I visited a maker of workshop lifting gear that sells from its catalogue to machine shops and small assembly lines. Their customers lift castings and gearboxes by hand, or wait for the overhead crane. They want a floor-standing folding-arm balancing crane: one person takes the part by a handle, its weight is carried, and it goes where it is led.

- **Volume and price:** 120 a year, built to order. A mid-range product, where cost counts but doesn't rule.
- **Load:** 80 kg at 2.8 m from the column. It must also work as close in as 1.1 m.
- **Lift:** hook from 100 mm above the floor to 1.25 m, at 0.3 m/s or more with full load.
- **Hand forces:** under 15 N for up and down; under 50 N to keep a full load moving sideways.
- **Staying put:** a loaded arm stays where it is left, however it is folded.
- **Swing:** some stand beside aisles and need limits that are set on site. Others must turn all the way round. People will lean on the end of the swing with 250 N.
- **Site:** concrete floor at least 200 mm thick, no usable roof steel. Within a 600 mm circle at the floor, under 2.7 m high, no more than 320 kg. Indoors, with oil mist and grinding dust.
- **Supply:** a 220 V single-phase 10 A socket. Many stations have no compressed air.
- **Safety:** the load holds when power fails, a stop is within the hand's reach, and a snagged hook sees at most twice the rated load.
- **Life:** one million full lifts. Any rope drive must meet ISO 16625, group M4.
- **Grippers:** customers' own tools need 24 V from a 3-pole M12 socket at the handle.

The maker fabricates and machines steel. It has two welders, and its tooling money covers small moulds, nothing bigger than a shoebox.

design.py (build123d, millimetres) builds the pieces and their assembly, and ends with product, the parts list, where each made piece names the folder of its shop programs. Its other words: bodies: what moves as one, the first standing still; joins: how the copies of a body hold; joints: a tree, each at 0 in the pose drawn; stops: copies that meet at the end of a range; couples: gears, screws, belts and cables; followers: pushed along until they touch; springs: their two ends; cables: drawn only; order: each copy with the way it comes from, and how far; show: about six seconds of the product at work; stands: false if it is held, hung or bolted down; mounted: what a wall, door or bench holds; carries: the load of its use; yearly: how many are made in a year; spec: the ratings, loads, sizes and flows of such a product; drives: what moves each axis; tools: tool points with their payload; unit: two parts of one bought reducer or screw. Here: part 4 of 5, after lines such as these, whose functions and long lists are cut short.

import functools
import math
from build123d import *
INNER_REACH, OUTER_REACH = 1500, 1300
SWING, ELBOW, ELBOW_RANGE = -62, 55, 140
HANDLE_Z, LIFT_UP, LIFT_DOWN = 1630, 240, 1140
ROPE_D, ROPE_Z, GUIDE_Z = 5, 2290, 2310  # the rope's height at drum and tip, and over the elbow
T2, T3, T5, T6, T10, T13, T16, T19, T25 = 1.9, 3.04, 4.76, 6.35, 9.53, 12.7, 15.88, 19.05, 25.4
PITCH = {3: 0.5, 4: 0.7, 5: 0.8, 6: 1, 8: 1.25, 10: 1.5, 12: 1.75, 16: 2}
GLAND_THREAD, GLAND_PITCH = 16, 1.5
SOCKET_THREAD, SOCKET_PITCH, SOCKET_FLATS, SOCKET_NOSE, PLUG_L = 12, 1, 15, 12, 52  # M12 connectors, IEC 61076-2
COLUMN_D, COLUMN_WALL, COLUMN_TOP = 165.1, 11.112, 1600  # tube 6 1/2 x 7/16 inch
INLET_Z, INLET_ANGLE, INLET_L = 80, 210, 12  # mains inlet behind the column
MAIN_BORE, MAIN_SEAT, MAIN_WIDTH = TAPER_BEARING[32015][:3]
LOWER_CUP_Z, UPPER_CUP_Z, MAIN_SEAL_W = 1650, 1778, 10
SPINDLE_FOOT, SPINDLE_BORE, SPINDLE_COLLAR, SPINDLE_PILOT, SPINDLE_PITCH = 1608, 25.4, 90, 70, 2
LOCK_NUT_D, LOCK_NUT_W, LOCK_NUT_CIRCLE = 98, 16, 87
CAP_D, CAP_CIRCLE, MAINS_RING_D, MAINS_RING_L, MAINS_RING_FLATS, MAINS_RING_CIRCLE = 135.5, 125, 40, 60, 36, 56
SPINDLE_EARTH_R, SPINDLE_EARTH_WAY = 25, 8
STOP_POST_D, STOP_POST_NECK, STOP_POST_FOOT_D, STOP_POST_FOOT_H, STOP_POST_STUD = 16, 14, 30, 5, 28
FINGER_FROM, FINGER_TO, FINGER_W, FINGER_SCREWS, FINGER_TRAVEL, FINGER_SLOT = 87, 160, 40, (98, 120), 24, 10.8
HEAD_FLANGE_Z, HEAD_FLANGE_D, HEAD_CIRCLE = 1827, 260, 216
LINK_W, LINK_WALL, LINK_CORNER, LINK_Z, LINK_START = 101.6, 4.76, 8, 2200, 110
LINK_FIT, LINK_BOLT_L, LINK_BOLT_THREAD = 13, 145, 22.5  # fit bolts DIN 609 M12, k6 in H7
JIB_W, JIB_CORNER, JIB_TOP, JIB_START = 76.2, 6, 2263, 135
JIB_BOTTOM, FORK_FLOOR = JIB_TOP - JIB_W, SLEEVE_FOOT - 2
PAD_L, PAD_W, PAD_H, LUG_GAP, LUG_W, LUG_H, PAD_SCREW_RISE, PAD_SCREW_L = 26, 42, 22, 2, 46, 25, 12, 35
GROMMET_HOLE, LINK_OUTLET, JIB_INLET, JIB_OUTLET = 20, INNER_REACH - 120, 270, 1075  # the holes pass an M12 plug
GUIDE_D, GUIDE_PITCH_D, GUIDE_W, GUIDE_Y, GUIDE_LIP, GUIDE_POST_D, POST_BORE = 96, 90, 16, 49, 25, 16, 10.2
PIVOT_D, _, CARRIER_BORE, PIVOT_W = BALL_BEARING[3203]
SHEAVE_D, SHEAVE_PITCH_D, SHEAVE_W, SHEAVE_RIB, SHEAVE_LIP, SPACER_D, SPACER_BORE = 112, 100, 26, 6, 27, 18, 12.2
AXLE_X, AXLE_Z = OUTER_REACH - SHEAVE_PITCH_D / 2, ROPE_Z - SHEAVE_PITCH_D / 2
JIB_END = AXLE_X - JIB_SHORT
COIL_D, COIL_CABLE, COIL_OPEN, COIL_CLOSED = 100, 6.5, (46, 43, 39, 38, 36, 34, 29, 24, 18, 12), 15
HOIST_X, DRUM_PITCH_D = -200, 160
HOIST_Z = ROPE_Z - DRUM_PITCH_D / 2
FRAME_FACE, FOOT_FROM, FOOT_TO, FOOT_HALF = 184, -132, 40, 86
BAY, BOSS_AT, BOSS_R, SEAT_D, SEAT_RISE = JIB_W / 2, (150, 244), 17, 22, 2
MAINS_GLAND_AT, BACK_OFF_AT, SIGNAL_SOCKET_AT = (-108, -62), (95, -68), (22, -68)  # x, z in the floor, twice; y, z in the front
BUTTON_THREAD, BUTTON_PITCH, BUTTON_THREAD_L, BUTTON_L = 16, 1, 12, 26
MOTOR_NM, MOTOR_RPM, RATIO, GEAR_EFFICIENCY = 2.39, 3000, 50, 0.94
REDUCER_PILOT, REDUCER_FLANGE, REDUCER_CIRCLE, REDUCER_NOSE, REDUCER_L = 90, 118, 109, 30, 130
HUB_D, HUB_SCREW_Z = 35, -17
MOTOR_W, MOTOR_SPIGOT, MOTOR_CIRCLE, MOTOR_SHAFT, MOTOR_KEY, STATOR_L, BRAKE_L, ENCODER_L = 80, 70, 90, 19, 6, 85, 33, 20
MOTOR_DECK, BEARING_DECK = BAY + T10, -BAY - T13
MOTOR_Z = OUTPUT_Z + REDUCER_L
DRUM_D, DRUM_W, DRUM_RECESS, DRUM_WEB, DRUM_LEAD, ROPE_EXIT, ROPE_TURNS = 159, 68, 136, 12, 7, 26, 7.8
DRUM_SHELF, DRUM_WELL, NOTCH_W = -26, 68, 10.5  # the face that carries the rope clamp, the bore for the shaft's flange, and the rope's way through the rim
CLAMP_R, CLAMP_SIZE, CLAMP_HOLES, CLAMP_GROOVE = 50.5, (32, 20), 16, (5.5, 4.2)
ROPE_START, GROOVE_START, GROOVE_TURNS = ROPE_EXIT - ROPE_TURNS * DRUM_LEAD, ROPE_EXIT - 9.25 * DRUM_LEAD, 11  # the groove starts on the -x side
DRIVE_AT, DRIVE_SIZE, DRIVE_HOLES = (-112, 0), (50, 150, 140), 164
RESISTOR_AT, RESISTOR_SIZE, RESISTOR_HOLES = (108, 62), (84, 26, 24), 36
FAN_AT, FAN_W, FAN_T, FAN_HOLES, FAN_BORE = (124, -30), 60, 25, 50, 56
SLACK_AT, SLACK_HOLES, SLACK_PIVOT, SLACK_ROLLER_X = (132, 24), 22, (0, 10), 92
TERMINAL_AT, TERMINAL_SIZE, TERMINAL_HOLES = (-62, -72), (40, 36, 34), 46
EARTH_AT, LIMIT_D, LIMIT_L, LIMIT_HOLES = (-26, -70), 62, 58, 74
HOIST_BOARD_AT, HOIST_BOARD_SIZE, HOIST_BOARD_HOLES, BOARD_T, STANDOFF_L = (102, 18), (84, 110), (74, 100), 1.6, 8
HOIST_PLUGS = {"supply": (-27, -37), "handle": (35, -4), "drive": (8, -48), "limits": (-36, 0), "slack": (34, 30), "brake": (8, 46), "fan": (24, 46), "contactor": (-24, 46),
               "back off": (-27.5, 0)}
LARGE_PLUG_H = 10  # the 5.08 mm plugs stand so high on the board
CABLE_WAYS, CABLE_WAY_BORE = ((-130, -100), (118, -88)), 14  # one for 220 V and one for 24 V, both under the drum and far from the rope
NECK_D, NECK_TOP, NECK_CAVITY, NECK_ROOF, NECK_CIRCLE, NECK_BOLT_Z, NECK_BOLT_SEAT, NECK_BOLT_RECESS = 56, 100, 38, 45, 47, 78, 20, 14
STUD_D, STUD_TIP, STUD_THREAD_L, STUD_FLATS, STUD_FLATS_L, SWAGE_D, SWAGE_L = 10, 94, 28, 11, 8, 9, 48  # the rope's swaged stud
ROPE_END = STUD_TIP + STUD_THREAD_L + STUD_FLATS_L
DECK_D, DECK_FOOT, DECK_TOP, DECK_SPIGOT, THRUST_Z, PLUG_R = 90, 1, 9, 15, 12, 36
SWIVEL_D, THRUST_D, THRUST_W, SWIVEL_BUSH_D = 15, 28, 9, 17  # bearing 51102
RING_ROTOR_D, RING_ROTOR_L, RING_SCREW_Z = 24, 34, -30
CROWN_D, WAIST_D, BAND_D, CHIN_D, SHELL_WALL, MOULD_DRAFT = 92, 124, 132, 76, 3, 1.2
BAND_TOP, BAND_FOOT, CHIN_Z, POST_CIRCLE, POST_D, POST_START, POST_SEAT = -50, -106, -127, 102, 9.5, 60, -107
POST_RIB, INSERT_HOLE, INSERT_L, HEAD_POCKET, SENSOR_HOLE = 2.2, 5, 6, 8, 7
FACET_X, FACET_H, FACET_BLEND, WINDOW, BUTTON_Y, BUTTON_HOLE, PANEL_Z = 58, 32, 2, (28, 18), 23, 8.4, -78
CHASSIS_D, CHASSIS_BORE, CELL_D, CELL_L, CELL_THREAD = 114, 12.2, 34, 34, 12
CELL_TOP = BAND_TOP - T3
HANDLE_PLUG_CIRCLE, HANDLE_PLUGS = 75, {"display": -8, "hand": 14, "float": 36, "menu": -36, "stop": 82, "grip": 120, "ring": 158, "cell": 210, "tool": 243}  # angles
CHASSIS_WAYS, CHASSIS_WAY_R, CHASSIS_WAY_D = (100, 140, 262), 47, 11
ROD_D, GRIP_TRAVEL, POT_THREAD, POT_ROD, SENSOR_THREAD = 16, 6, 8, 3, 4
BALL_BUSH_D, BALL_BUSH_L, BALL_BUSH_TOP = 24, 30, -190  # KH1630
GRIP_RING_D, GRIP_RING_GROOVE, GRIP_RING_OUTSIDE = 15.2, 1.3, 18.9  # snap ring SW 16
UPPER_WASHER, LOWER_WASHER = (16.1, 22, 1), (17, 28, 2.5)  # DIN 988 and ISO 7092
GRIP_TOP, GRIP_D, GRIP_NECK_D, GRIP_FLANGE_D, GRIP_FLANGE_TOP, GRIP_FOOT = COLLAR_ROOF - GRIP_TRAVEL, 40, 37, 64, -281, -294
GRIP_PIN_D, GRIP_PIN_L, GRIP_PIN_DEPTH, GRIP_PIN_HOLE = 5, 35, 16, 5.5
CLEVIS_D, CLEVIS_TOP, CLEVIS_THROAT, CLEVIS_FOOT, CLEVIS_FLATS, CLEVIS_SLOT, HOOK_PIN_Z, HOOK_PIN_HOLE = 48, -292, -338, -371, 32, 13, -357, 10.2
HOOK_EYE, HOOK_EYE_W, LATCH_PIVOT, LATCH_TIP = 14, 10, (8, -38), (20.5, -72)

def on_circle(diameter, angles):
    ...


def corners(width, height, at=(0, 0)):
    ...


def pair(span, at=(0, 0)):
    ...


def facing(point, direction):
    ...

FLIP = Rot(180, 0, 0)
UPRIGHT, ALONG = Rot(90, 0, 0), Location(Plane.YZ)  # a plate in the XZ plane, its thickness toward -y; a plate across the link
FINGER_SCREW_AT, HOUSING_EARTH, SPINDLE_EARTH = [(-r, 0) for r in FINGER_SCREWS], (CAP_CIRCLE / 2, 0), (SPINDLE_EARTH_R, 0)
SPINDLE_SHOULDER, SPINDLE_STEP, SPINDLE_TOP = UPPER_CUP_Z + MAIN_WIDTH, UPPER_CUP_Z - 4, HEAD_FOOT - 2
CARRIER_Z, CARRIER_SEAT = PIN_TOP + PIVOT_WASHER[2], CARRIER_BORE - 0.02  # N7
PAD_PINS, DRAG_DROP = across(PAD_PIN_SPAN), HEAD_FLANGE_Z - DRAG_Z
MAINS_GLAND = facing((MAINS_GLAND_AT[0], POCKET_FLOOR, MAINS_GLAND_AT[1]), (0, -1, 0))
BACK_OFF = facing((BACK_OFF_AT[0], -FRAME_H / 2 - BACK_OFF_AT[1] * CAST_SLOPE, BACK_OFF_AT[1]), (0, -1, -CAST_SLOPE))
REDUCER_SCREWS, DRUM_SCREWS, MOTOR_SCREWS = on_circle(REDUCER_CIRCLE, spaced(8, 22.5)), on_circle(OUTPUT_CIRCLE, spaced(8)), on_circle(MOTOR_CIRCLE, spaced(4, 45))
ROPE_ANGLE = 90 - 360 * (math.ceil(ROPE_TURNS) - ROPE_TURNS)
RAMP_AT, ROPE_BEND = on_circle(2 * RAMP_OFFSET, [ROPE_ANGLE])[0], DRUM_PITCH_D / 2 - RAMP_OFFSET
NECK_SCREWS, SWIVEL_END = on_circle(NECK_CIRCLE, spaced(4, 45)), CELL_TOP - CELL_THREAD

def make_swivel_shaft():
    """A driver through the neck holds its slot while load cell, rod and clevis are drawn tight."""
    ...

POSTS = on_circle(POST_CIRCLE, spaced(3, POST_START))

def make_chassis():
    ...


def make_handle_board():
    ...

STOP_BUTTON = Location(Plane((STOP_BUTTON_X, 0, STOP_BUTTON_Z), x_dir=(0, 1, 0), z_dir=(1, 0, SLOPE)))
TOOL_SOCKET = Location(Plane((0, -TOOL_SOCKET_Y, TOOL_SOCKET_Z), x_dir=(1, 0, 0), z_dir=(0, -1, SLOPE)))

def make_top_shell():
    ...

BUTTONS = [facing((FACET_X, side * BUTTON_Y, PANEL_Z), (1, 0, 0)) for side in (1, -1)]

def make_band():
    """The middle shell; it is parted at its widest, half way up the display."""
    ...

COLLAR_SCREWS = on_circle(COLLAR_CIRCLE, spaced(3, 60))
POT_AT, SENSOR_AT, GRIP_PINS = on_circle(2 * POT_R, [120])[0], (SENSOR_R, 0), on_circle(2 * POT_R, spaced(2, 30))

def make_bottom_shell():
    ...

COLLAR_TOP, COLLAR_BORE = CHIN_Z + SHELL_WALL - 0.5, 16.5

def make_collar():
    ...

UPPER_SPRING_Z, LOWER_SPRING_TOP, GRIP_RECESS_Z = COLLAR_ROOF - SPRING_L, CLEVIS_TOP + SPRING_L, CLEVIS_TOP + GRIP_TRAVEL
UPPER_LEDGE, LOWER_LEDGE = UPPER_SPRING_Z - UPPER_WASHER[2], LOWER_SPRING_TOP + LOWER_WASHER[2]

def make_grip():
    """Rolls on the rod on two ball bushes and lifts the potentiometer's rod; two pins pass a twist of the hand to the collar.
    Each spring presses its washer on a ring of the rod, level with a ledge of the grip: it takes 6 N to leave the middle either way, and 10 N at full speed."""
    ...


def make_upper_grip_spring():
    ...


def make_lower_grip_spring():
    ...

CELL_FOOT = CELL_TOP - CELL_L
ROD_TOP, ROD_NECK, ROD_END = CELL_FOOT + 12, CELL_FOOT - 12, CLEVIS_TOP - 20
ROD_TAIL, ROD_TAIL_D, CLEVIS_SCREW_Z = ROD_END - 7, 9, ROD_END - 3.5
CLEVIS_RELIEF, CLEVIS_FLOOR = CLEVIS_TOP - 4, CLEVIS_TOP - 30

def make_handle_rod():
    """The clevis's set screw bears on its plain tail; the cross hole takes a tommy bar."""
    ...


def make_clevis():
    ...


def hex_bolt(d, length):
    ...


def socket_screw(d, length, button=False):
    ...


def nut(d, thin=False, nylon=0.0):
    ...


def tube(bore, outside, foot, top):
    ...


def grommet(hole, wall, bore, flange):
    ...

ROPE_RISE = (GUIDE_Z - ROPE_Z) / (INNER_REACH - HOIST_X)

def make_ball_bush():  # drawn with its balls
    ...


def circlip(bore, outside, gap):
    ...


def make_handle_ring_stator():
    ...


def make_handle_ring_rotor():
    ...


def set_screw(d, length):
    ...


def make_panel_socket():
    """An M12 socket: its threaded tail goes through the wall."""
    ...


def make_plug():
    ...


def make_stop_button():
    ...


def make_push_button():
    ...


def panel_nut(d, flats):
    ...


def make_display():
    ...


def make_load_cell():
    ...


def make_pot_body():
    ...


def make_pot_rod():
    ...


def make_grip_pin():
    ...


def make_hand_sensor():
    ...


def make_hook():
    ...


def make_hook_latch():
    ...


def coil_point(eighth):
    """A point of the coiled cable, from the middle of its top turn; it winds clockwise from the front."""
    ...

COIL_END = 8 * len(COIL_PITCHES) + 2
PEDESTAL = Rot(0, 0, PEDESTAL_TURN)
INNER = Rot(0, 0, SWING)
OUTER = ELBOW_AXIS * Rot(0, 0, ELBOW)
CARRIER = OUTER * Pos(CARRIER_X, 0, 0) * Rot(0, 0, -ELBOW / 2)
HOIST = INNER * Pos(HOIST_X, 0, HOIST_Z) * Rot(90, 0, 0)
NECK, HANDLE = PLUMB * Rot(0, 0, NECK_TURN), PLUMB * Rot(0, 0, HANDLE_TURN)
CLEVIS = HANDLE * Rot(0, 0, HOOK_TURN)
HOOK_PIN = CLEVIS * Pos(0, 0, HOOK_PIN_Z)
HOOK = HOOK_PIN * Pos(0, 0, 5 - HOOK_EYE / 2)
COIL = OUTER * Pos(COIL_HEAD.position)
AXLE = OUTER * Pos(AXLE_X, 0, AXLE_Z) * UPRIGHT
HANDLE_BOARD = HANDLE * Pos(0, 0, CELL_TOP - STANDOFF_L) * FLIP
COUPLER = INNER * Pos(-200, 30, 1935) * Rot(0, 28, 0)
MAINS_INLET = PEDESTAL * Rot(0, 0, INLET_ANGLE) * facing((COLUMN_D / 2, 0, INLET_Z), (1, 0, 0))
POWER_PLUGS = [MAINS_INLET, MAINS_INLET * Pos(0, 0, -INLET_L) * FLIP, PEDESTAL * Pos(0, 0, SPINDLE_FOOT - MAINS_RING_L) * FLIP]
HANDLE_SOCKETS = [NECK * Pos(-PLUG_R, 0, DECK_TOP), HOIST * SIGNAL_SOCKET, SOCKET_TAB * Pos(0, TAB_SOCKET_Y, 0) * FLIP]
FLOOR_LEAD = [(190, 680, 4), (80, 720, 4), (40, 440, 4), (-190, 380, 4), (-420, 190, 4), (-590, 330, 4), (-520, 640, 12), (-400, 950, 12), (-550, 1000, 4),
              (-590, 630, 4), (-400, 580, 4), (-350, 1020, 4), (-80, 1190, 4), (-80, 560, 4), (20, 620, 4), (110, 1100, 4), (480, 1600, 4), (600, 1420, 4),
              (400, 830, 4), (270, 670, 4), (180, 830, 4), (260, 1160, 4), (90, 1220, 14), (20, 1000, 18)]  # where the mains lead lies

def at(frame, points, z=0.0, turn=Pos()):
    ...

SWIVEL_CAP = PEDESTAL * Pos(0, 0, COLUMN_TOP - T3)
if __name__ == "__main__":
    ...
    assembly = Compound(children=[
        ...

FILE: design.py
        *[p * socket_screw(5, 20) for p in at(NECK, NECK_SCREWS, DECK_FOOT, FLIP)],  # Neck screw
        NECK * tube(SWIVEL_D, SWIVEL_BUSH_D, DECK_FOOT, DECK_FOOT + 10),  # Swivel bush-1
        NECK * tube(SWIVEL_D + 1, THRUST_D, THRUST_Z, THRUST_Z + THRUST_W - 2.8),  # Thrust bearing seat-1
        HANDLE * tube(SWIVEL_D, THRUST_D - 0.2, THRUST_Z + THRUST_W - 2.8, THRUST_Z + THRUST_W),  # Thrust bearing washer-1
        HANDLE * make_swivel_shaft(),  # Swivel shaft-1
        NECK * Pos(0, 0, DECK_FOOT) * FLIP * make_handle_ring_stator(),  # Handle ring stator-1
        HANDLE * make_handle_ring_rotor(),  # Handle ring rotor-1
        HANDLE * facing((SWIVEL_D / 2 - 0.02 + 5, 0, RING_SCREW_Z), (1, 0, 0)) * set_screw(3, 5),  # Ring set screw-1
        *[p * socket_screw(3, 10) for p in at(NECK, pair(NECK_CIRCLE), DECK_FOOT - 3, FLIP)],  # Handle ring screw
        *[p * make_panel_socket() for p in HANDLE_SOCKETS],  # Handle socket
        *[p * make_plug() for p in HANDLE_SOCKETS],  # Handle plug
        HANDLE * make_top_shell(),  # Top shell-1
        *[p * tube(4, INSERT_HOLE, -INSERT_L, 0) for p in at(HANDLE, POSTS, BAND_TOP, FLIP)],  # Shell insert
        HANDLE * STOP_BUTTON * make_stop_button(),  # Stop button-1
        HANDLE * STOP_BUTTON * Pos(0, 0, -SHELL_WALL) * FLIP * panel_nut(16, 19),  # Stop button nut-1
        HANDLE * TOOL_SOCKET * make_panel_socket(),  # Tool socket-1
        HANDLE * TOOL_SOCKET * Pos(0, 0, -SHELL_WALL) * FLIP * panel_nut(SOCKET_THREAD, SOCKET_FLATS),  # Tool socket nut-1
        HANDLE * Pos(0, 0, CELL_TOP) * make_chassis(),  # Chassis-1
        *[p * grommet(CHASSIS_WAY_D, T3, 7, 14) for p in at(HANDLE, on_circle(2 * CHASSIS_WAY_R, CHASSIS_WAYS), CELL_TOP)],  # Chassis grommet
        HANDLE * make_load_cell(),  # Load cell-1
        HANDLE_BOARD * make_handle_board(),  # Handle board-1
        HANDLE * make_band(),  # Band-1
        HANDLE * Pos(FACET_X, 0, PANEL_Z) * make_display(),  # Display-1
        *[HANDLE * p * make_push_button() for p in BUTTONS],  # Push button
        *[HANDLE * p * Pos(0, 0, -SHELL_WALL) * FLIP * Rot(0, 0, 30) * panel_nut(8, 10) for p in BUTTONS],  # Push button nut
        HANDLE * make_bottom_shell(),  # Bottom shell-1
        *[p * socket_screw(4, 65) for p in at(HANDLE, POSTS, POST_SEAT, FLIP)],  # Shell screw
        HANDLE * make_collar(),  # Collar-1
        *[p * socket_screw(3, 10) for p in at(HANDLE, COLLAR_SCREWS, CHIN_Z + SHELL_WALL)],  # Collar screw
        HANDLE * Pos(*POT_AT, COLLAR_TOP) * make_pot_body(),  # Potentiometer-1
        HANDLE * Pos(*POT_AT, COLLAR_TOP) * make_pot_rod(),  # Potentiometer rod-1
        HANDLE * Pos(*SENSOR_AT) * make_hand_sensor(),  # Hand sensor-1
        HANDLE * make_handle_rod(),  # Handle rod-1
        HANDLE * Pos(0, 0, CELL_FOOT) * FLIP * nut(12, thin=True),  # Rod nut-1
        HANDLE * make_grip(),  # Grip-1
        *[p * make_grip_pin() for p in at(HANDLE, GRIP_PINS, GRIP_TOP - GRIP_PIN_DEPTH)],  # Grip pin
        *[HANDLE * Pos(0, 0, BALL_BUSH_TOP - k * BALL_BUSH_L) * make_ball_bush() for k in (1, 2)],  # Ball bush
        *[HANDLE * p * circlip(GRIP_RING_D, GRIP_RING_OUTSIDE, 3) for p in (Pos(0, 0, UPPER_LEDGE), Pos(0, 0, LOWER_LEDGE) * FLIP)],  # Grip ring
        HANDLE * tube(*UPPER_WASHER[:2], UPPER_LEDGE, UPPER_SPRING_Z),  # Upper grip washer-1
        HANDLE * tube(*LOWER_WASHER[:2], LOWER_SPRING_TOP, LOWER_LEDGE),  # Lower grip washer-1
        HANDLE * Pos(0, 0, UPPER_SPRING_Z) * make_upper_grip_spring(),  # Upper grip spring-1
        HANDLE * Pos(0, 0, CLEVIS_TOP) * make_lower_grip_spring(),  # Lower grip spring-1
        CLEVIS * make_clevis(),  # Clevis-1
        CLEVIS * facing((ROD_TAIL_D / 2 - 0.02 + 16, 0, CLEVIS_SCREW_Z), (1, 0, 0)) * set_screw(5, 16),  # Clevis screw-1
        HOOK * make_hook(),  # Hook-1
        HOOK * make_hook_latch(),  # Hook latch-1
        HOOK_PIN * UPRIGHT * Pos(0, 0, CLEVIS_FLATS / 2) * hex_bolt(10, 45),  # Hook bolt-1
        HOOK_PIN * UPRIGHT * Pos(0, 0, -CLEVIS_FLATS / 2) * FLIP * nut(10, nylon=3),  # Hook nut-1
    ])


# ---------------------------------------------------------------- the product

def point(frame, x=0.0, y=0.0, z=0.0):
    return [round(v, 3) for v in (frame * Pos(x, y, z)).position]


def way(frame, x, y, z):
    return [round(v, 6) for v in ((frame * Pos(x, y, z)).position - frame.position).normalized()]


def each(name, last=1, first=1):
    return [f"{name}-{k}" for k in range(first, last + 1)]


def named(text):
    """Copies from a list such as "Spindle, Head bolt 8, Gland 2-3": a count or a span follows the name."""
    copies = []
    for item in text.split(", "):
        name, _, span = item.rpartition(" ")
        copies += each(name, *map(int, span.split("-")[::-1])) if span[0].isdigit() else each(item)
    return copies


def made(names, material, finish, **more):
    return {name: {"folder": name.lower().replace(" ", "_"), "material": material, "finish": finish, **more} for name in names.split(", ")}


def bought(names, what, finish=None, material=None, grams=None, **more):
    extra = {key: value for key, value in dict(finish=finish, material=material, grams=grams, **more).items() if value}
    return {name: {"bought": what, **extra} for name in names.split(", ")}


def thread(male, d, start, end, pitch=None, at=(0, 0)):
    return {"male": male, "d": d, "pitch": pitch or PITCH[d], "from": [*at, start], "to": [*at, end]}


def side_thread(d, start, end, z):
    return {"male": False, "d": d, "pitch": PITCH[d], "from": [end, 0, z], "to": [start, 0, z]}


BLUE, ORANGE, GREY, BLACK, ZINC = "#1436a6 paint", "#e2561c plastic", "#3a3d42 plastic", "black plastic", "zinc steel"
S235, S355, ALU, STAINLESS = "mild steel S235", "structural steel S355", "aluminium 6061-T6", "stainless steel 304"
SERVO = "AC servo motor 750 W 220 V 3000 rpm, 80 mm flange, with 24 V brake 4 N m and 17-bit absolute encoder"
REDUCER = "planetary reducer 50:1, size 90, flange output on its own bearings, 160 N m, 230 N m of tilt"
MAINS_RING, HANDLE_RING = "slip ring 3 x 10 A 250 V, with M12 power socket", "through-bore slip ring 15 mm, 6 x 2 A, with set screws"
LIMITS, POT = "geared rotary limit switch 1:6, four cams, positive opening, 24 V 1 A", "linear potentiometer 10 k, 13 mm stroke, M8 nose, spring return"
SLACK = "roller lever switch 24 V 1 A, long roller, spring return"
HOOK_UNIT, THRUST = "forged eye hook with sprung latch, grade 80, 500 kg", "thrust ball bearing 51102"
CARRIER_BEARING = "double-row angular contact ball bearing 3203-2RS, 17 x 40 x 17.5, sealed and greased"

pieces = {
    **made("Base plate, Column, Base gusset, Head web, Head rib, Lower shelf, Upper shelf, Mounting plate, Bracket tube, "
           "Fork gusset, Fork web, Tip cheek, Socket tab, Ring collar", S235, BLUE),
    **made("Column flange, Spindle, Spindle flange, Head base, Side plate, Inner link, Elbow sleeve, Outer link, Upper fork plate, Lower fork plate", S355, BLUE),
    **made("Swivel housing, Housing flange, Stop ring, Stop finger, Cross sleeve, Sheave carrier", S355, BLUE), **made("Rope clamp, Spring seat", S355, ZINC),
    **made("Carrier pivot", "alloy steel 42CrMo4", "blackened steel"),
    **made("Stop post", "alloy steel 42CrMo4", "blackened steel", threads=[thread(True, 10, -STOP_POST_STUD, -3)]),
    **made("Brake lug", S235, BLUE, threads=[thread(False, 8, T10, 0, at=(0, PAD_SCREW_RISE))]),
    **made("Drag lug", S235, BLUE, threads=[thread(False, 8, T10, 0, at=(0, DRAG_DROP))]),
    **made("Swivel cap", S235, ZINC), **made("Brake ring", STAINLESS, "stainless steel"), **made("Bumper", "PA6", "#e8d41c plastic"),
    **made("Elbow spacer", "steel C45", "blackened steel"), **made("Elbow bush", "steel C45", "blackened steel"), **made("Elbow pin", "alloy steel 42CrMo4", "blackened steel"),
    **made("Brake pad, Drag pad", "phenolic laminate", "#a8895c plastic"), **made("Guide sheave", "PA6", "#ece6d4 plastic"), **made("Tip sheave", "PA6", "#dccfae plastic"),
    **made("Sheave post", "stainless steel 303", "stainless steel"), **made("Axle spacer", "stainless steel 303", "stainless steel"),
    **made("Bearing spacer", "stainless steel 303", "stainless steel"),
    **made("Rope keeper, Drum keeper", ALU, "aluminium"), **made("Coil hanger", STAINLESS, "stainless steel"),
    **made("Hoist frame", "aluminium A356", "#c8401c paint"), **made("Motor cover", "ABS V0", GREY), **made("Control cover", "ABS V0", GREY),
    **made("Rope guide", "acetal (POM)", BLACK),
    **made("Motor plate", ALU, "aluminium"), **made("Bearing plate", ALU, "aluminium"), **made("Drum", "steel C45", "blackened steel"),
    **made("Drum shaft", "steel C45", "blackened steel"),
    **made("Hoist board", "FR4", "green plastic"), **made("Handle board", "FR4", "green plastic"),
    **made("Rope socket", "stainless steel 303", "stainless steel"), **made("Neck", ALU, "#5a6878 paint"), **made("Swivel flange", ALU, "#5a6878 paint"),
    **made("Swivel shaft", "alloy steel 42CrMo4", "blackened steel", threads=[thread(True, CELL_THREAD, SWIVEL_END, BAND_TOP - 3)]), **made("Chassis", ALU, "aluminium"),
    **made("Top shell", "ABS", ORANGE), **made("Band", "ABS", BLACK), **made("Bottom shell", "ABS", ORANGE), **made("Collar", "acetal (POM)", BLACK),
    **made("Grip", "acetal (POM)", BLACK),
    **made("Upper grip spring, Lower grip spring", "spring steel", "steel"),
    **made("Handle rod", "steel C45", "blackened steel", threads=[thread(True, CELL_THREAD, ROD_END, CLEVIS_TOP - 3), thread(True, CELL_THREAD, ROD_TOP, ROD_NECK + 3)]),
    **made("Clevis", "steel C45", "chrome", threads=[thread(False, CELL_THREAD, CLEVIS_RELIEF, CLEVIS_FLOOR + 4)]),
    **bought("Anchor", "chemical anchor stud M16 x 190", ZINC, "steel", 90, threads=[thread(True, 16, 58, 0)]),
    **bought("Anchor washer", "ISO7089 M16"), **bought("Anchor nut", "ISO4032 M16"),
    **bought("Flange bolt", "ISO4017 M12x70"), **bought("Head bolt", "ISO4017 M12x50"), **bought("Flange washer, Head washer, Link washer, Axle washer", "ISO7089 M12"),
    **bought("Flange nut, Head nut", "ISO4032 M12"), **bought("Link nut, Axle nut", "ISO7040 M12"), **bought("Rod nut", "ISO4035 M12"),
    **bought("Link bolt", "hexagon fit bolt DIN 609 M12 x 145, shank 13 k6, 8.8", ZINC, "steel", 160, threads=[thread(True, 12, LINK_BOLT_THREAD - LINK_BOLT_L, -LINK_BOLT_L)]),
    **bought("Drag screw", "ISO4762 M8x30"), **bought("Drag pin", "pull-out dowel pin ISO 8735 6 x 24", "steel", "steel", 4),
    **bought("Bracket bolt", "ISO4017 M10x40"), **bought("Bracket washer, Finger washer", "ISO7089 M10"), **bought("Bracket nut, Buffer nut", "ISO4032 M10"),
    **bought("Hoist screw", "ISO4762 M10x30", ZINC), **bought("Stop ring screw", "ISO7380 M10x20", ZINC),
    **bought("Pad nut, Drag nut", "ISO4032 M8"), **bought("Plate washer", "thick washer DIN 7349 M8", ZINC, "steel", 9), **bought("Finger screw", "ISO4762 M10x25"),
    **bought("Pad screw, Plate screw", "ISO4762 M8x35"),
    **bought("Neck bolt", "ISO4762 M8x45", ZINC), **bought("Axle bolt", "ISO4762 M12x110", ZINC), **bought("Keeper bolt", "ISO4762 M10x110", ZINC),
    **bought("Guide screw", "ISO7380 M10x30"), **bought("Bumper screw", "ISO4762 M5x20", ZINC), **bought("Rope clamp screw", "ISO10642 M6x20"),
    **bought("Elbow nut", "ISO10511 M24x1.5", "blackened steel"), **bought("Hook bolt", "ISO4017 M10x45"), **bought("Hook nut, Keeper nut", "ISO7040 M10"),
    **bought("Motor screw", "ISO4762 M6x20"), **bought("Bumper washer", "ISO7089 M5"), **bought("Drum screw", "ISO4762 M6x30"),
    **bought("Drive screw", "ISO4762 M5x12"), **bought("Reducer screw", "ISO4762 M5x16"),
    **bought("Neck screw", "ISO4762 M5x20"), **bought("Cap screw, Mains ring screw, Clip screw, Resistor screw, Control screw", "ISO4762 M4x10"),
    **bought("Earth screw", "ISO4762 M4x12"), **bought("Clevis screw", "ISO4026 M5x16"),
    **bought("Clip nut", "ISO4032 M4"),
    **bought("Slack switch screw", "ISO4762 M4x25"), **bought("Fan screw", "ISO4762 M4x30"), **bought("Shell screw", "ISO4762 M4x65"), **bought("Shell insert", "INSERT M4x6"),
    **bought("Cover screw", "ISO7380 M4x10", "blackened steel"), **bought("Rope guide screw", "ISO7380 M4x16"), **bought("Board screw", "ISO4762 M3x6"),
    **bought("Handle ring screw, Collar screw", "ISO4762 M3x10"),
    **bought("Standoff", "hexagon spacer M3 x 8, male and female", "brass", "brass", 2, threads=[thread(True, 3, 0, -5), thread(False, 3, STANDOFF_L, STANDOFF_L - 6)]),
    **bought("Ring dowel", "hollow dowel 12 x 8.4 x 10", "steel", "steel", 5), **bought("Grip ring", "snap ring SW 16 x 1.2", "blackened steel", "spring steel", 1),
    **bought("Upper grip washer", "shim ring DIN 988 16 x 22 x 1", "steel", "steel", 1), **bought("Lower grip washer", "small washer ISO 7092 M16", ZINC, "steel", 8),
    **bought("Ball bush", "linear ball bush KH1630, 16 x 24 x 30", "steel", "steel", 28), **bought("Link shim", "shim ring DIN 988 13 x 19 x 0.5", "steel", "steel", 0.6),
    **bought("Elbow dowel", "ISO2338 6x16"), **bought("Pad pin", "ISO2338 6x24"), **bought("Pivot screw", "ISO10642 M8x40"), **bought("Stud nut", "ISO4035 M10"),
    **bought("Pad spring", "stack of 12 disc springs DIN 2093 A 16 x 8.2 x 0.9, free length 15, 960 N as fitted", "blackened steel", "spring steel", 13),
    **bought("Brake spring", "stack of 14 disc springs DIN 2093 A 16 x 8.2 x 0.9 in nested pairs, greased, free length 15.05, 1730 N as fitted", "blackened steel", "spring steel", 15),
    **bought("Pivot washer", "shim ring DIN 988 17 x 24 x 1", "steel", "steel", 1.8), **bought("Axle shim", "shim ring DIN 988 12 x 18 x 1", "steel", "steel", 1.1),
    **bought("Keeper shim", "shim ring DIN 988 10 x 16 x 1", "steel", "steel", 1),
    **bought("Carrier bearing inner", CARRIER_BEARING, "steel", "steel", 32), **bought("Carrier bearing outer", CARRIER_BEARING, "steel", "steel", 64),
    **bought("Mains inlet", "M12 power feed-through, 2 poles and earth, keyed, 250 V 12 A, M16 x 1.5", "chrome", "brass", 30,
             threads=[thread(True, GLAND_THREAD, 0, -INLET_L, GLAND_PITCH), thread(True, 12, 3, SOCKET_NOSE, 1), thread(True, 12, -INLET_L - 3, -INLET_L - SOCKET_NOSE, 1)]),
    **bought("Power plug", "M12 power plug with screw coupling, 2 poles and earth, keyed, 250 V 12 A", BLACK, "PBT-GF30", 20, threads=[thread(False, 12, 4, SOCKET_NOSE, 1)]),
    **bought("Gland", "cable gland M16 x 1.5, 5 to 9 mm", BLACK, "PA6", 8, threads=[thread(True, GLAND_THREAD, 0, -9, GLAND_PITCH)]),
    **bought("Grommet", "split rubber grommet for a 20 mm hole", "black rubber", "rubber", 3),
    **bought("Motor plate grommet", "rubber grommet for a 20 mm hole in a 9.5 mm panel", "black rubber", "rubber", 3),
    **bought("Bearing plate grommet", "rubber grommet for a 20 mm hole in a 12.7 mm panel", "black rubber", "rubber", 4),
    **bought("Chassis grommet", "rubber grommet for an 11 mm hole", "black rubber", "rubber", 1),
    **bought("Cable clip", "P-clip for 6.5 mm cable", BLACK, "PA6", 1),
    **bought("Buffer", "polyurethane tube spring 28 x 13.5 x 22, 90 Shore A", "#c9d47a plastic", "TPU", 12),
    **bought("Buffer washer", "large washer ISO 7093 M10", ZINC, "steel", 12),
    **bought("Cable bush", "rubber strain relief bush for a 25.4 mm bore", "black rubber", "rubber", 8), **bought("Grip pin", "grooved pin ISO 8745 5 x 35", "steel", "steel", 5),
    **bought("Guide circlip", "circlip DIN 472 30 x 1.2", "blackened steel", "spring steel", 2),
    **bought("Main bearing cup", "tapered roller bearing 32015", "steel", "steel", 270), **bought("Main bearing cone", "tapered roller bearing 32015", "steel", "steel", 630),
    **bought("Elbow bearing cup", "tapered roller bearing 32008", "steel", "steel", 85), **bought("Elbow bearing cone", "tapered roller bearing 32008", "steel", "steel", 190),
    **bought("Main seal", "shaft seal 90 x 115 x 10, NBR", "black rubber", "rubber NBR", 60),
    **bought("Elbow seal", "shaft seal 50 x 68 x 8, NBR", "black rubber", "rubber NBR", 22),
    **bought("Spindle nut", "precision lock nut M75 x 2 with face holes and axial locking screws", "blackened steel", "steel", 390, threads=[thread(False, MAIN_BORE, 0, LOCK_NUT_W, SPINDLE_PITCH)]),
    **bought("Guide bearing inner, Guide bearing outer", "BEARING 6200"), **bought("Tip bearing inner, Tip bearing outer", "BEARING 6201"),
    **bought("Thrust bearing seat", THRUST, "steel", "steel", 15), **bought("Thrust bearing washer", THRUST, "steel", "steel", 8),
    **bought("Swivel bush", "wrapped bronze bush 15 x 17 x 10", "bronze", "phosphor bronze", 4),
    **bought("Rope stud", "swaged stud terminal M10 for 5 mm wire rope, EN 13411-8, 90% of the rope's strength", "stainless steel", "stainless steel 316", 40,
             threads=[thread(True, STUD_D, STUD_TIP + STUD_THREAD_L, STUD_TIP)]),
    **bought("Mains ring rotor", MAINS_RING, "aluminium", "aluminium", 70),
    **bought("Mains ring stator", MAINS_RING, BLACK, "PBT-GF30", 110, threads=[thread(True, 12, -MAINS_RING_L - 3, -MAINS_RING_L - SOCKET_NOSE, 1)]),
    **bought("Ring set screw", "ISO4026 M3x5"),
    **bought("Handle ring rotor", HANDLE_RING, "aluminium", "aluminium", 25, threads=[side_thread(3, SWIVEL_D / 2, RING_ROTOR_D / 2, RING_SCREW_Z)]),
    **bought("Handle ring stator", HANDLE_RING, BLACK, "PBT-GF30", 30),
    **bought("Mains plug", "mains plug 250 V 10 A with earth", BLACK, "PVC", 55), **bought("Mains coupler", "in-line mains coupler 250 V 16 A, 3 poles, keyed", BLACK, "PA6", 140),
    **bought("Reducer housing", REDUCER, "blackened steel", "steel", 2500,
             threads=[thread(False, 6, REDUCER_L - REDUCER_NOSE, REDUCER_L - REDUCER_NOSE - 16, at=p) for p in MOTOR_SCREWS]),
    **bought("Reducer output", REDUCER, "steel", "steel", 1700, threads=[thread(False, 6, 0, 14, at=p) for p in DRUM_SCREWS]),
    **bought("Reducer input", REDUCER, "steel", "steel", 200, threads=[side_thread(5, MOTOR_SHAFT / 2, HUB_D / 2, HUB_SCREW_Z)]), **bought("Hub screw", "ISO4026 M5x6"),
    **bought("Motor stator", SERVO, "black paint", "aluminium", 1600), **bought("Motor rotor", SERVO, "steel", "steel", 700),
    **bought("Motor brake", SERVO, "black paint", "steel", 650), **bought("Motor encoder", SERVO, BLACK, "PBT-GF30", 110),
    **bought("Servo drive", "servo drive 220 V 750 W, 5.5 A, 17 A peak, RS-485, torque limit, travel inhibits, brake output, safe torque off", "#2c2f33 plastic", "aluminium", 1100),
    **bought("Braking resistor", "aluminium-clad braking resistor 50 ohm 100 W with thermal cut-out", "brass", "aluminium", 120),
    **bought("Fan", "fan 60 x 25, 24 V 2 W", BLACK, "PBT-GF30", 60),
    **bought("Power supply", "enclosed power supply 220 V to 24 V 2.2 A", "aluminium", "aluminium", 230),
    **bought("Fused terminal", "shrouded mains terminal block with fuse 250 V 10 A", "grey plastic", "PA6", 60),
    **bought("Contactor", "contactor 2 poles 250 V 16 A, coil 24 V 3 W", "#d8d8d2 plastic", "PA6", 180), **bought("Earth lug", "earth ring terminal M4", "brass", "brass", 1),

    **bought("Limit switch", LIMITS, "#d8b21c plastic", "PA6", 190), **bought("Limit switch shaft", LIMITS, "steel", "steel", 20),
    **bought("Back-off button", "momentary push button 16 mm with a guard ring, 24 V 1 A", "chrome", "brass", 16,
             threads=[thread(True, BUTTON_THREAD, 0, -BUTTON_THREAD_L, BUTTON_PITCH)]),
    **bought("Slack switch", SLACK, BLACK, "PA6", 30), **bought("Slack lever", SLACK, "steel", "steel", 25),
    **bought("Coiled cable", "coiled cable, PUR, 6 x 0.34 mm2, 100 mm coil", "black rubber", "TPU", 420),
    **bought("Handle socket", "M12 panel socket, 6 poles, keyed", "chrome", "brass", 14, threads=[thread(True, 12, 0, -12, 1), thread(True, 12, 3, 12, 1)]),
    **bought("Handle plug", "M12 plug with screw coupling, 6 poles, keyed", BLACK, "PBT-GF30", 16, threads=[thread(False, 12, 4, 12, 1)]),
    **bought("Tool socket", "M12 panel socket for a gripper, 3 poles, keyed", "brass", "brass", 14, threads=[thread(True, 12, 0, -12, 1)]),
    **bought("Tool socket nut, Tab nut", "panel nut M12 x 1", "brass", "brass", 2, threads=[thread(False, 12, 0, 3, 1)]),
    **bought("Stop button", "latching mushroom stop button 16 mm, two normally closed contacts, 24 V 1 A", "#d01830 plastic", "PC", 18, threads=[thread(True, 16, 0, -12, 1)]),
    **bought("Stop button nut", "panel nut M16 x 1", BLACK, "PA6", 1, threads=[thread(False, 16, 0, 3, 1)]),
    **bought("Push button", "panel push button 8 mm, 24 V 0.1 A", "#55585c plastic", "PC", 3, threads=[thread(True, 8, 0, -12, 0.75)]),
    **bought("Push button nut", "panel nut M8 x 0.75", "chrome", "brass", 1, threads=[thread(False, 8, 0, 3, 0.75)]),
    **bought("Display", "OLED display module 0.96 inch, 3.3 V, with adhesive bezel", "#2c3a2c plastic", "PC", 8),
    **bought("Load cell", "in-line load cell 200 kg, M12, 2 mV/V", "stainless steel", "stainless steel 304", 170,
             threads=[thread(False, CELL_THREAD, CELL_TOP, CELL_TOP - 15), thread(False, CELL_THREAD, CELL_FOOT, CELL_FOOT + 15)]),
    **bought("Potentiometer", POT, "#2850a0 plastic", "PBT-GF30", 8, threads=[thread(True, 8, 0, -7)]),
    **bought("Potentiometer rod", POT, "stainless steel", "stainless steel 304", 2),
    **bought("Hand sensor", "photoelectric sensor M4, 24 V", "chrome", "brass", 4, threads=[thread(True, 4, CHIN_Z, CHIN_Z - 8)]),
    **bought("Hook", HOOK_UNIT, "#c41828 paint", "alloy steel 42CrMo4", 370), **bought("Hook latch", HOOK_UNIT, "#c41828 paint", "steel", 15),
}

bodies = {
    "pedestal": named("Base plate"),
    "inner link": named("Spindle, Spindle nut, Spindle flange, Main bearing cone 2, Mains ring rotor, Mains ring screw 3, Finger screw 2, Finger washer 2, Cable bush, "
                        "Drag lug, Drag pad, Drag pin 2, Drag screw, Drag nut, Spring seat 3-4, Pad spring, "
                        "Head base, Side plate 2, Head web, Head rib, Lower shelf, Upper shelf, Head bolt 8, Head washer 16, Head nut 8, Mounting plate 3, Bracket tube, "
                        "Bracket bolt 4, Bracket washer 8, Bracket nut 4, Hoist screw 4, Inner link, Cross sleeve 4, Link shim 8, Link bolt 4, Link washer 4, Link nut 4, "
                        "Elbow sleeve, Brake ring, Bumper 2, Bumper screw 4, Bumper washer 4, Grommet, Elbow bearing cup 2, Elbow seal 2, Gland, Drum keeper 2, "
                        "Keeper bolt 3-4, Keeper nut 3-4, Hoist frame, Motor cover, Control cover, Cover screw 8, Rope guide, Rope guide screw 2, Motor plate, "
                        "Bearing plate, Ring dowel 4, Plate screw 8, Plate washer 8, Reducer housing, Reducer screw 8, Motor stator, Motor brake, Motor encoder, "
                        "Motor plate grommet 2, Bearing plate grommet 2, Back-off button, "
                        "Motor screw 4, Limit switch, Slack switch, Slack switch screw 2, Servo drive, Drive screw 2, Braking resistor, "
                        "Resistor screw 2, Fan, Fan screw 4, Power supply, Fused terminal, Contactor, Control screw 8, Earth lug, Earth screw, Earth lug 3-3, "
                        "Earth screw 3-3, Standoff 4, Hoist board, Board screw 4, Handle socket 2-2, Handle plug 2-2"),
    "coupler": named("Mains coupler"), "slack lever": named("Slack lever"), "stop finger": named("Stop finger"),
    "outer link": named("Elbow bearing cone 2, Elbow spacer, Elbow bush, Elbow pin, Elbow nut, Outer link, Upper fork plate, Lower fork plate, Fork gusset 2, Fork web, "
                        "Brake lug, Brake pad, Pad pin 2, Brake spring, Spring seat 2, Pad screw, Pad nut, Grommet 2-3, Elbow dowel, Pivot washer, Carrier pivot, Pivot screw, "
                        "Carrier bearing inner, Tip cheek 2, Socket tab, Tab nut, Handle socket 3-3, Handle plug 3-3, Tip bearing inner 2, Axle shim 2, Keeper shim 4, "
                        "Bearing spacer, Axle spacer 2, Axle bolt, Axle washer, Axle nut, Rope keeper 2, Keeper bolt 2, Keeper nut 2, Coil hanger 2, Cable clip 2, "
                        "Clip screw 2, Clip nut 2, Coiled cable"),
    "sheave carrier": named("Sheave carrier, Carrier bearing outer, Sheave post 2, Guide bearing inner 2, Guide screw 2"),
    "left sheave": named("Guide sheave, Guide bearing outer, Guide circlip"), "right sheave": named("Guide sheave 2-2, Guide bearing outer 2-2, Guide circlip 2-2"),
    "tip sheave": named("Tip sheave, Tip bearing outer 2"),
    "drum": named("Drum, Drum shaft, Drum screw 8, Reducer output, Rope clamp, Rope clamp screw 2, Limit switch shaft"),
    "rotor": named("Motor rotor, Reducer input, Hub screw"),
    "rope end": named("Rope stud, Stud nut, Rope socket, Neck, Neck bolt, Swivel flange, Neck screw 4, Swivel bush, Thrust bearing seat, Handle ring stator, Handle ring screw 2, "
                      "Handle socket, Handle plug"),
    "handle": named("Thrust bearing washer, Swivel shaft, Handle ring rotor, Ring set screw, Top shell, Shell insert 3, Stop button, Stop button nut, Tool socket, "
                    "Tool socket nut, Chassis, Chassis grommet 3, Load cell, Standoff 5-7, Handle board, Board screw 5-7, Band, Display, Push button 2, "
                    "Push button nut 2, Bottom shell, Shell screw 3, Collar, Collar screw 3, Potentiometer, Hand sensor, Handle rod, Rod nut, Upper grip spring, "
                    "Lower grip spring, Grip ring 2, Clevis, Clevis screw, Hook bolt, Hook nut"),
    "grip": named("Grip, Grip pin 2, Ball bush 2"), "upper washer": named("Upper grip washer"), "lower washer": named("Lower grip washer"),
    "feeler": named("Potentiometer rod"), "hook": named("Hook"), "latch": named("Hook latch"),
}


def joined(kind, *pairs):
    return [[a, b, kind] for first, second in pairs for a in named(first) for b in named(second)]


joins = [
    # MIG fillet welds, 6 mm on plate of 9.5 and more and 4 mm on the rest; the flanges of column, housing and spindle are also butt-welded through
    *joined("weld", ("Column", "Base plate, Column flange, Base gusset 6"), ("Base plate", "Base gusset 6"), ("Swivel housing", "Housing flange, Ring collar"),
            ("Spindle flange", "Spindle, Drag lug"),
            ("Side plate 2", "Head base, Head web, Lower shelf, Upper shelf, Mounting plate"), ("Head web", "Head base, Head rib"), ("Head rib", "Head base, Lower shelf"),
            ("Bracket tube", "Mounting plate 2-3"),
            ("Inner link", "Cross sleeve 4, Elbow sleeve"), ("Outer link", "Upper fork plate, Fork web, Fork gusset 2, Tip cheek 2"),
            ("Lower fork plate", "Fork gusset 2, Fork web, Brake lug"), ("Tip cheek 2", "Socket tab")),
    *joined("press", ("Swivel housing", "Main bearing cup 2, Main seal"), ("Spindle", "Main bearing cone"), ("Elbow sleeve", "Brake ring, Elbow bearing cup 2, Elbow seal 2"),
            ("Guide sheave", "Guide bearing outer"), ("Guide sheave 2-2", "Guide bearing outer 2-2"), ("Tip sheave", "Tip bearing outer 2"),
            ("Hoist frame", "Ring dowel 4"), ("Swivel flange", "Swivel bush"), ("Grip", "Grip pin 2, Ball bush 2"), ("Spindle", "Cable bush"),
            ("Stop post", "Buffer"), ("Stop post 2-2", "Buffer 2-2"), ("Brake lug", "Pad pin 2"), ("Upper fork plate", "Elbow dowel"),
            ("Drag lug", "Drag pin 2"), ("Sheave carrier", "Carrier bearing outer")),
    *joined("press", ("Top shell", "Shell insert 3")),  # knurled inserts, melted in
    *joined("snap", ("Grommet", "Inner link"), ("Grommet 2-3", "Outer link"), ("Chassis grommet 3", "Chassis"), ("Grip ring 2", "Handle rod"),
            ("Guide circlip", "Guide sheave"), ("Guide circlip 2-2", "Guide sheave 2-2"),
            ("Motor plate grommet 2", "Motor plate"), ("Bearing plate grommet 2", "Bearing plate")),
    *joined("clamp", ("Cable clip 2", "Coiled cable")),
    *joined("glue", ("Display", "Band")),
]
# Socket cap screws are class 12.9, the bright ones coated with zinc flake. Threadlocker goes on both threads of the load cell, on the rope's stud, on neck bolt and neck screws,
# and on the screws of drum, rope clamp, motor, reducer, stop ring, carrier pivot and guide sheaves; these are listed as plain threads

VERTICAL, DRUM_AXIS, ROPE_PER_DEGREE = [0, 0, 1], way(HOIST, 0, 0, -1), math.pi * DRUM_PITCH_D / 360
DRUM_NM = MOTOR_NM * RATIO * GEAR_EFFICIENCY


def joint(name, kind, on, moves, where, axis, **more):
    return {"name": name, "type": kind, "on": on, "moves": moves, "at": where, "axis": axis, **more}


joints = [
    # The swing's sprung pad presses with 960 N, at a friction of 0.3; 0.1 mm of wear takes 3% of that.
    # It gives 19 N m, which is 7 N at the hook; with 80 kg, a column 3 mrad out of plumb asks for 9 N m.
    joint("swing", "hinge", "pedestal", "inner link", [0, 0, (LOWER_CUP_Z + UPPER_CUP_Z) / 2], VERTICAL, after={"stop finger": FINGER_TRAVEL},
          holds_by=["Drag pad-1", "Swivel housing-1"]),
    # The elbow's sprung pad is set to 27 N m, and holds the loaded arm against the rope's pull however it is folded, but only while oil mist keeps off it.
    joint("elbow", "hinge", "inner link", "outer link", point(OUTER, z=LINK_Z), VERTICAL, range=[-ELBOW_RANGE - ELBOW, ELBOW_RANGE - ELBOW],
          holds_by=["Brake pad-1", "Brake ring-1"]),
    joint("lift", "cord", "outer link", "rope end", point(OUTER, OUTER_REACH, 0, AXLE_Z), [0, 0, -1], range=[-LIFT_UP, LIFT_DOWN]),
    joint("handle swivel", "hinge", "rope end", "handle", point(HANDLE, z=THRUST_Z), VERTICAL),
    joint("drum", "hinge", "inner link", "drum", point(HOIST), DRUM_AXIS, range=[-LIFT_UP / ROPE_PER_DEGREE, LIFT_DOWN / ROPE_PER_DEGREE]),
    joint("rotor", "hinge", "inner link", "rotor", point(HOIST, z=MOTOR_Z), DRUM_AXIS),
    joint("grip", "slide", "handle", "grip", point(HANDLE, z=GRIP_TOP), VERTICAL, range=[-GRIP_TRAVEL, GRIP_TRAVEL], holds_by=["Lower grip washer-1", "Grip-1"]),
    joint("upper washer", "slide", "handle", "upper washer", point(HANDLE, z=UPPER_LEDGE), VERTICAL, range=[0, GRIP_TRAVEL]),
    joint("lower washer", "slide", "handle", "lower washer", point(HANDLE, z=LOWER_LEDGE), VERTICAL, range=[-GRIP_TRAVEL, 0]),
    joint("feeler", "slide", "handle", "feeler", point(HANDLE, *POT_AT, COLLAR_TOP), VERTICAL, range=[-GRIP_TRAVEL - 0.5, GRIP_TRAVEL + 0.5]),
    joint("hook", "hinge", "handle", "hook", point(HOOK_PIN), way(HOOK, 0, 1, 0), slack=True),
    # The hook's own torsion spring shuts the latch; it isn't drawn
    joint("latch", "hinge", "hook", "latch", point(HOOK, LATCH_PIVOT[0], 0, LATCH_PIVOT[1]), way(HOOK, 0, 1, 0), range=[0, 45], holds_by=["Hook latch-1", "Hook-1"]),
    joint("stop finger", "slide", "inner link", "stop finger", point(INNER, -FINGER_SCREWS[0], 0, HEAD_FLANGE_Z), way(INNER, 1, 0, 0), range=[0, FINGER_TRAVEL],
          holds_by=["Finger washer-1", "Stop finger-1"]),
    # The connector dangles every way on its lead
    joint("coupler", "hinge", "inner link", "coupler", point(COUPLER), way(COUPLER, 0, 0, 1), slack=True),
    joint("slack lever", "hinge", "inner link", "slack lever", point(HOIST * Pos(*SLACK_AT), *SLACK_PIVOT, BAY - 3), DRUM_AXIS, range=[0, 12], holds_by="load"),
    joint("sheave carrier", "hinge", "outer link", "sheave carrier", point(CARRIER, z=CARRIER_Z + PIVOT_W / 2), VERTICAL, holds_by="load"),
    joint("left sheave", "hinge", "sheave carrier", "left sheave", point(CARRIER, 0, GUIDE_Y, GUIDE_Z), VERTICAL),
    joint("right sheave", "hinge", "sheave carrier", "right sheave", point(CARRIER, 0, -GUIDE_Y, GUIDE_Z), VERTICAL),
    joint("tip sheave", "hinge", "outer link", "tip sheave", point(AXLE), way(OUTER, 0, 1, 0)),
]


def on(body, frame, *points):
    return [(body, Vector(point(frame, *p))) for p in points]


def cable(d, finish, turns, radius=None):
    """A cable through its turning points, each on its body; every turn is rounded."""
    through = [(*turns[0], turns[1][1] - turns[0][1])]
    for k in range(1, len(turns) - 1):
        (_, before), (body, here), (_, after) = turns[k - 1:k + 2]
        into, out = (here - before).normalized(), (after - here).normalized()
        half = math.radians(into.get_angle(out)) / 2
        if half < 0.01:
            through.append((body, here, out))
            continue
        room = min((here - before).length * (0.98 if k == 1 else 0.49), (after - here).length * (0.98 if k == len(turns) - 2 else 0.49))
        cut = min((radius or 3.6 * d) * math.tan(half), room)
        through += [(body, here - into * cut, into), (body, here + (out - into).normalized() * cut * math.tan(half / 2), into + out), (body, here + out * cut, out)]
    through.append((*turns[-1], turns[-1][1] - turns[-2][1]))
    return {"d": d, "finish": finish, "through": [[body, [round(v, 2) for v in p], [round(v, 4) for v in t.normalized()]] for body, p, t in through]}


def hoist_lead(d, finish, *points):
    return cable(d, finish, on("inner link", HOIST, *points))


def from_hoist_board(plug, height, start=0):
    x, y = HOIST_BOARD_AT[0] + HOIST_PLUGS[plug][0], HOIST_BOARD_AT[1] - HOIST_PLUGS[plug][1]
    return (x, y, BEARING_DECK - STANDOFF_L - BOARD_T - start), (x, y, height)


def single_wires(lead, *colours):
    """The cores of a lead that has no sheath, side by side."""
    shifts = [0.6 * (k - (len(colours) - 1) / 2) for k in range(len(colours))]
    return [{"d": 1.1, "finish": f"{colour} rubber", "through": [[body, [round(v + shift, 2) for v in p], t] for body, p, t in lead["through"]]}
            for colour, shift in zip(colours, shifts)]


def handle_lead(plug, height, *points):
    x, y = on_circle(HANDLE_PLUG_CIRCLE, [HANDLE_PLUGS[plug]])[0]
    return cable(1.8, "grey rubber", on("handle", HANDLE, (x, y, CELL_TOP - STANDOFF_L - BOARD_T), (x, y, height), *points))


def up_through_chassis(k, low, high):
    x, y = on_circle(2 * CHASSIS_WAY_R, [CHASSIS_WAYS[k]])[0]
    return (x, y, low), (x, y, high)


def wound_rope():
    """From the clamp on the drum's shelf, round the ramp and along the groove to the top."""
    shelf, steps = DRUM_SHELF - ROPE_D / 2, round(12 * ROPE_TURNS)
    through = [["drum", point(HOIST, CLAMP_SIZE[1] / 2, CLAMP_R, shelf), way(HOIST, 1, 0, 0)]]
    for x, y in on_circle(2 * ROPE_BEND, (90, (90 + ROPE_ANGLE) / 2)):
        through.append(["drum", point(HOIST, RAMP_AT[0] + x, RAMP_AT[1] + y, shelf), way(HOIST, y, -x, 0)])
    for turns in (ROPE_TURNS * k / steps for k in range(steps + 1)):
        x, y = on_circle(DRUM_PITCH_D, [ROPE_ANGLE - 360 * turns])[0]
        through.append(["drum", point(HOIST, x, y, ROPE_START + DRUM_LEAD * turns), way(HOIST, y, -x, DRUM_LEAD / (2 * math.pi))])
    return {"d": ROPE_D, "finish": "steel", "through": through}


def running_rope():
    """From the drum round the guide sheave on the inside of the elbow, over the tip sheave and down into its stud."""
    rope = {"d": ROPE_D, "finish": "steel", "through": [["inner link", point(HOIST, 0, DRUM_PITCH_D / 2, ROPE_EXIT), way(INNER, 1, 0.02, ROPE_RISE)]]}
    for body, angle in (("inner link", 1 - ELBOW / 2), ("sheave carrier", 0), ("outer link", ELBOW / 2)):
        x, y = on_circle(GUIDE_PITCH_D, [angle - 90])[0]
        rope["through"].append([body, point(CARRIER, x, GUIDE_Y + y, GUIDE_Z), way(CARRIER, -y, x, 0)])
    rope["through"] += [["outer link", point(AXLE, x, y), way(AXLE, y, -x, 0)] for x, y in on_circle(SHEAVE_PITCH_D, (90, 60, 30, 0))]
    rope["through"] += [["rope end", point(NECK, z=z), [0, 0, -1]] for z in (ROPE_END + SWAGE_L + 10, ROPE_END)]
    return rope


def link_cable():
    """From its plug on the hoist through both links to the socket at the tip; it hangs in a loop under the elbow."""
    inner = cable(COIL_CABLE, LEAD, on("inner link", HANDLE_SOCKETS[1], (0, 0, PLUG_L), (0, 0, PLUG_L + 20))
                  + on("inner link", INNER, (88, 20, SIGNAL_Z), (170, 10, SIGNAL_Z), (300, 0, LINK_Z), (LINK_OUTLET, 0, LINK_Z), (LINK_OUTLET, 0, LINK_FLOOR - 25)), 30)
    outer = cable(COIL_CABLE, LEAD, on("outer link", OUTER, (JIB_INLET, 0, JIB_BOTTOM - 25), (JIB_INLET, 0, JIB_MIDDLE), (JIB_OUTLET, 0, JIB_MIDDLE),
                                       (JIB_OUTLET, 0, JIB_BOTTOM - 32), (JIB_END + 5, 26, JIB_BOTTOM - 32), (AXLE_X - 45, 26, AXLE_Z + 34), (AXLE_X + 36, 26, AXLE_Z + 34))
                  + on("outer link", HANDLE_SOCKETS[2], (-50, 0, -44), (0, 0, -44), (0, 0, -SOCKET_NOSE)), 22)
    start, end = Vector(point(INNER, LINK_OUTLET, 0, LOOP_Z)), Vector(point(OUTER, JIB_INLET, 0, LOOP_Z))
    inner["through"] += [["outer link", list((start + end) / 2), list((end - start).normalized())], *outer["through"]]
    return inner


def riser():
    """From the inlet up the column, in waves that leave 300 mm of slack to plug it in under the lifted swivel."""
    waves = [(50 * (-1) ** k, 0, z) for k, z in enumerate(range(INLET_Z + 150, COLUMN_TOP - 240, 140))]
    return cable(8, LEAD, on("pedestal", POWER_PLUGS[1], (0, 0, PLUG_L), (0, 0, PLUG_L + 70)) + on("pedestal", PEDESTAL * Rot(0, 0, INLET_ANGLE), *waves)
                 + on("pedestal", POWER_PLUGS[2], (0, 0, PLUG_L + 40), (0, 0, PLUG_L)), 30)


DRIVE_TOP, LEAD, SIGNAL = MOTOR_DECK + DRIVE_SIZE[2] + 12, "black rubber", "grey rubber"
(WAY_A, WAY_B), SIGNAL_Z = CABLE_WAYS, HOIST_Z + SIGNAL_SOCKET_AT[0]
FAN_WAY, BRAKE_WAY, DRIVE_WAY, SLACK_WAY = corners(6, 6, WAY_B)  # four leads side by side in one grommet
LINK_FLOOR, JIB_MIDDLE, LOOP_Z = LINK_Z - LINK_W / 2, JIB_TOP - JIB_W / 2, 1880

# Rails. 220 V, 6 A: plug, inlet in the column, riser, slip ring, coupler, hoist gland, fused terminal; from there to the 24 V supply and, through the contactor,
#   to the servo drive. Earth runs in the same lead to three lugs, each on a screw of its own: swivel housing, spindle and bearing plate. Bare flange faces bond
#   column, head and bracket. The links carry only the 24 V cable.
#   24 V, 2.2 A: supply to the hoist board; from it brake 0.5 A, contactor 0.13 A, fan 0.08 A, relays 0.06 A, handle 0.3 A. Each board makes its own 5 V or 3.3 V.
# Motor (held to its rated 4.8 A, 4 x 0.75 mm2), encoder and braking resistor: servo drive. The drive takes speed, inhibits and torque enable from the hoist board (J3).
# Brake (J6), fan (J7), contactor (J8), limit switch (J4), slack switch (J5): hoist board. The brake opens only while both controller and drive release it.
# Load cell, potentiometer, hand sensor, display, both buttons, tool socket: handle board, which talks RS-485 through slip ring, coil and link cable to J2.
# Stop button: one contact feeds the force-guided relay K1, the other earths K2, each by a core of its own; their contacts lie in series and are read back.
#   When either drops, so do contactor, brake and both inhibits; the drive holds the load for the 30 ms that the brake takes, and loses its torque after 0.2 s.
# Limits: the top cam, and the bottom cam in series with the slack switch, go straight to the drive's inhibits. From full speed 80 kg stop in 28 mm, and 20 ms
#   of delay add 10; two final cams, 60 mm further (7 degrees on the switch), lie in K2's coil. The back-off button under the hoist (J9) bridges them only
#   while it is held, and the controller then creeps back to the working cam, which still inhibits the other way.
# For a rope change a bridging plug on J4 lets the drum creep out to its clamp; the limit switch stays coupled, and keeps its setting.
cables = [
    wound_rope(),
    running_rope(),
    cable(8, LEAD, on("pedestal", Pos(), *FLOOR_LEAD[::-1]) + on("pedestal", MAINS_INLET, (0, 0, 150), (0, 0, PLUG_L)), 70),
    riser(),
    cable(8, LEAD, on("inner link", INNER, (0, 0, SPINDLE_FOOT + 6), (0, 0, 1975), (-110, 20, 2020))
          + on("inner link", COUPLER, (0, 0, 110), (0, 0, 64), (0, 0, 0), (0, 0, -64), (0, 0, -104))
          + on("inner link", INNER, (-310, 40, 1880), (-260, 55, 1965), (-175, 58, 1945), (-215, 66, 1838), (-300, 68, 1850), (-270, 68, 1950))
          + on("inner link", HOIST * MAINS_GLAND, (0, 0, 60))
          + on("inner link", HOIST, (MAINS_GLAND_AT[0], -80, MAINS_GLAND_AT[1]), (TERMINAL_AT[0] - 20, -80, MAINS_GLAND_AT[1])), 36),
    hoist_lead(2.5, "yellow rubber", (TERMINAL_AT[0] + 20, EARTH_AT[1], BEARING_DECK - 1.6), (EARTH_AT[0] - 4.5, EARTH_AT[1], BEARING_DECK - 1.6)),
    cable(2.5, "yellow rubber", on("pedestal", SWIVEL_CAP, (MAINS_RING_D / 2, 0, -36), (40, 0, -36), (40, 0, -1.6), (HOUSING_EARTH[0] - 4.5, 0, -1.6))),
    cable(2.5, "yellow rubber", on("inner link", INNER, (SPINDLE_EARTH_WAY, 0, SPINDLE_FOOT + 6), (SPINDLE_EARTH_WAY, 0, SPINDLE_TOP + 24),
                                   (SPINDLE_EARTH_R + 3, 0, SPINDLE_TOP + 24), (SPINDLE_EARTH_R + 3, 0, SPINDLE_TOP + 7))),
    hoist_lead(5, LEAD, (-62, -62, BEARING_DECK - 34), (-62, -62, -112), (-90, -12, -112), (-90, -12, BEARING_DECK - 30)),
    hoist_lead(6, LEAD, (-52, -84, BEARING_DECK - 34), (-52, -84, -132), (40, -92, -132), (40, -92, BEARING_DECK - 56)),
    hoist_lead(6, LEAD, (66, -88, BEARING_DECK - 56), (66, -88, -155), (*WAY_A, -155), (*WAY_A, 232), (-123, -45, 232), (-123, -45, DRIVE_TOP)),
    hoist_lead(4, "red rubber", *from_hoist_board("supply", -126), (52, 6, -126), (-80, 6, -126), (-80, 6, BEARING_DECK - 30)),
    hoist_lead(3, SIGNAL, *from_hoist_board("contactor", -126, LARGE_PLUG_H), (52, -70, -126), (52, -70, BEARING_DECK - 56)),
    hoist_lead(4, SIGNAL, *from_hoist_board("drive", -108), (*DRIVE_WAY, -108), (*DRIVE_WAY, 226), (-101, -45, 226), (-101, -45, DRIVE_TOP)),
    hoist_lead(6, "#e07818 rubber", (-101, 15, DRIVE_TOP), (-101, 15, 254), (-56, 46, 254), (-56, 46, MOTOR_Z + STATOR_L - 22), (-13, 46, MOTOR_Z + STATOR_L - 22)),
    hoist_lead(5, "green rubber", (-123, 38, DRIVE_TOP), (-123, 38, MOTOR_Z + STATOR_L + BRAKE_L + 10), (-10, 38, MOTOR_Z + STATOR_L + BRAKE_L + 10)),
    hoist_lead(4, "white rubber", (-120, 75, 160), (-120, 104, 160), (80, 104, 60), (80, RESISTOR_AT[1] + 13, 60)),
    hoist_lead(4, LEAD, *from_hoist_board("brake", -100), (*BRAKE_WAY, -100), (*BRAKE_WAY, MOTOR_Z + STATOR_L + 16),
               (0, -90, MOTOR_Z + STATOR_L + 16), (0, -50, MOTOR_Z + STATOR_L + 16)),
    *single_wires(hoist_lead(3, SIGNAL, *from_hoist_board("fan", -86), (*FAN_WAY, -86), (*FAN_WAY, 62), (FAN_WAY[0], FAN_AT[1] - FAN_W / 2, 62)), "red", "black"),
    *single_wires(hoist_lead(3, SIGNAL, *from_hoist_board("limits", -90), (LIMIT_D / 2 - 5, 15, -90)), "red", "white", "blue", "orange", "brown"),
    *single_wires(hoist_lead(3, SIGNAL, *from_hoist_board("slack", -96), (*SLACK_WAY, -96), (*SLACK_WAY, 28), (134, -40, 28), (134, SLACK_AT[1] - 17, 28)), "red", "white"),
    *single_wires(hoist_lead(3, SIGNAL, *from_hoist_board("back off", -104), (BACK_OFF_AT[0], -100, -104), (BACK_OFF_AT[0], -100, BACK_OFF_AT[1]),
                             (BACK_OFF * Pos(0, 0, -BUTTON_L)).position), "red", "brown"),
    hoist_lead(5, SIGNAL, (HOIST_BOARD_AT[0] + HOIST_PLUGS["handle"][0], *SIGNAL_SOCKET_AT), (FRAME_FACE - SOCKET_NOSE, *SIGNAL_SOCKET_AT)),
    link_cable(),
    cable(COIL_CABLE, LEAD, on("outer link", HANDLE_SOCKETS[2], (0, 0, PLUG_L), (0, 0, PLUG_L + 14)) + on("outer link", COIL, coil_point(0) + Vector(0, 34, 0), coil_point(0)), 22),
    cable(COIL_CABLE, LEAD, on("rope end", COIL, coil_point(COIL_END)) + on("rope end", NECK, (-PLUG_R - 12, -34, 94), (-PLUG_R, 0, 92), (-PLUG_R, 0, DECK_TOP + PLUG_L)), 22),
    cable(1.8, SIGNAL, on("rope end", NECK, (-PLUG_R, 0, DECK_TOP - 12), (-PLUG_R, 0, -11), (-17.5, 0, -11))),
    handle_lead("ring", -78, *up_through_chassis(1, -78, -30), (*on_circle(24, [CHASSIS_WAYS[1]])[0], -30)),
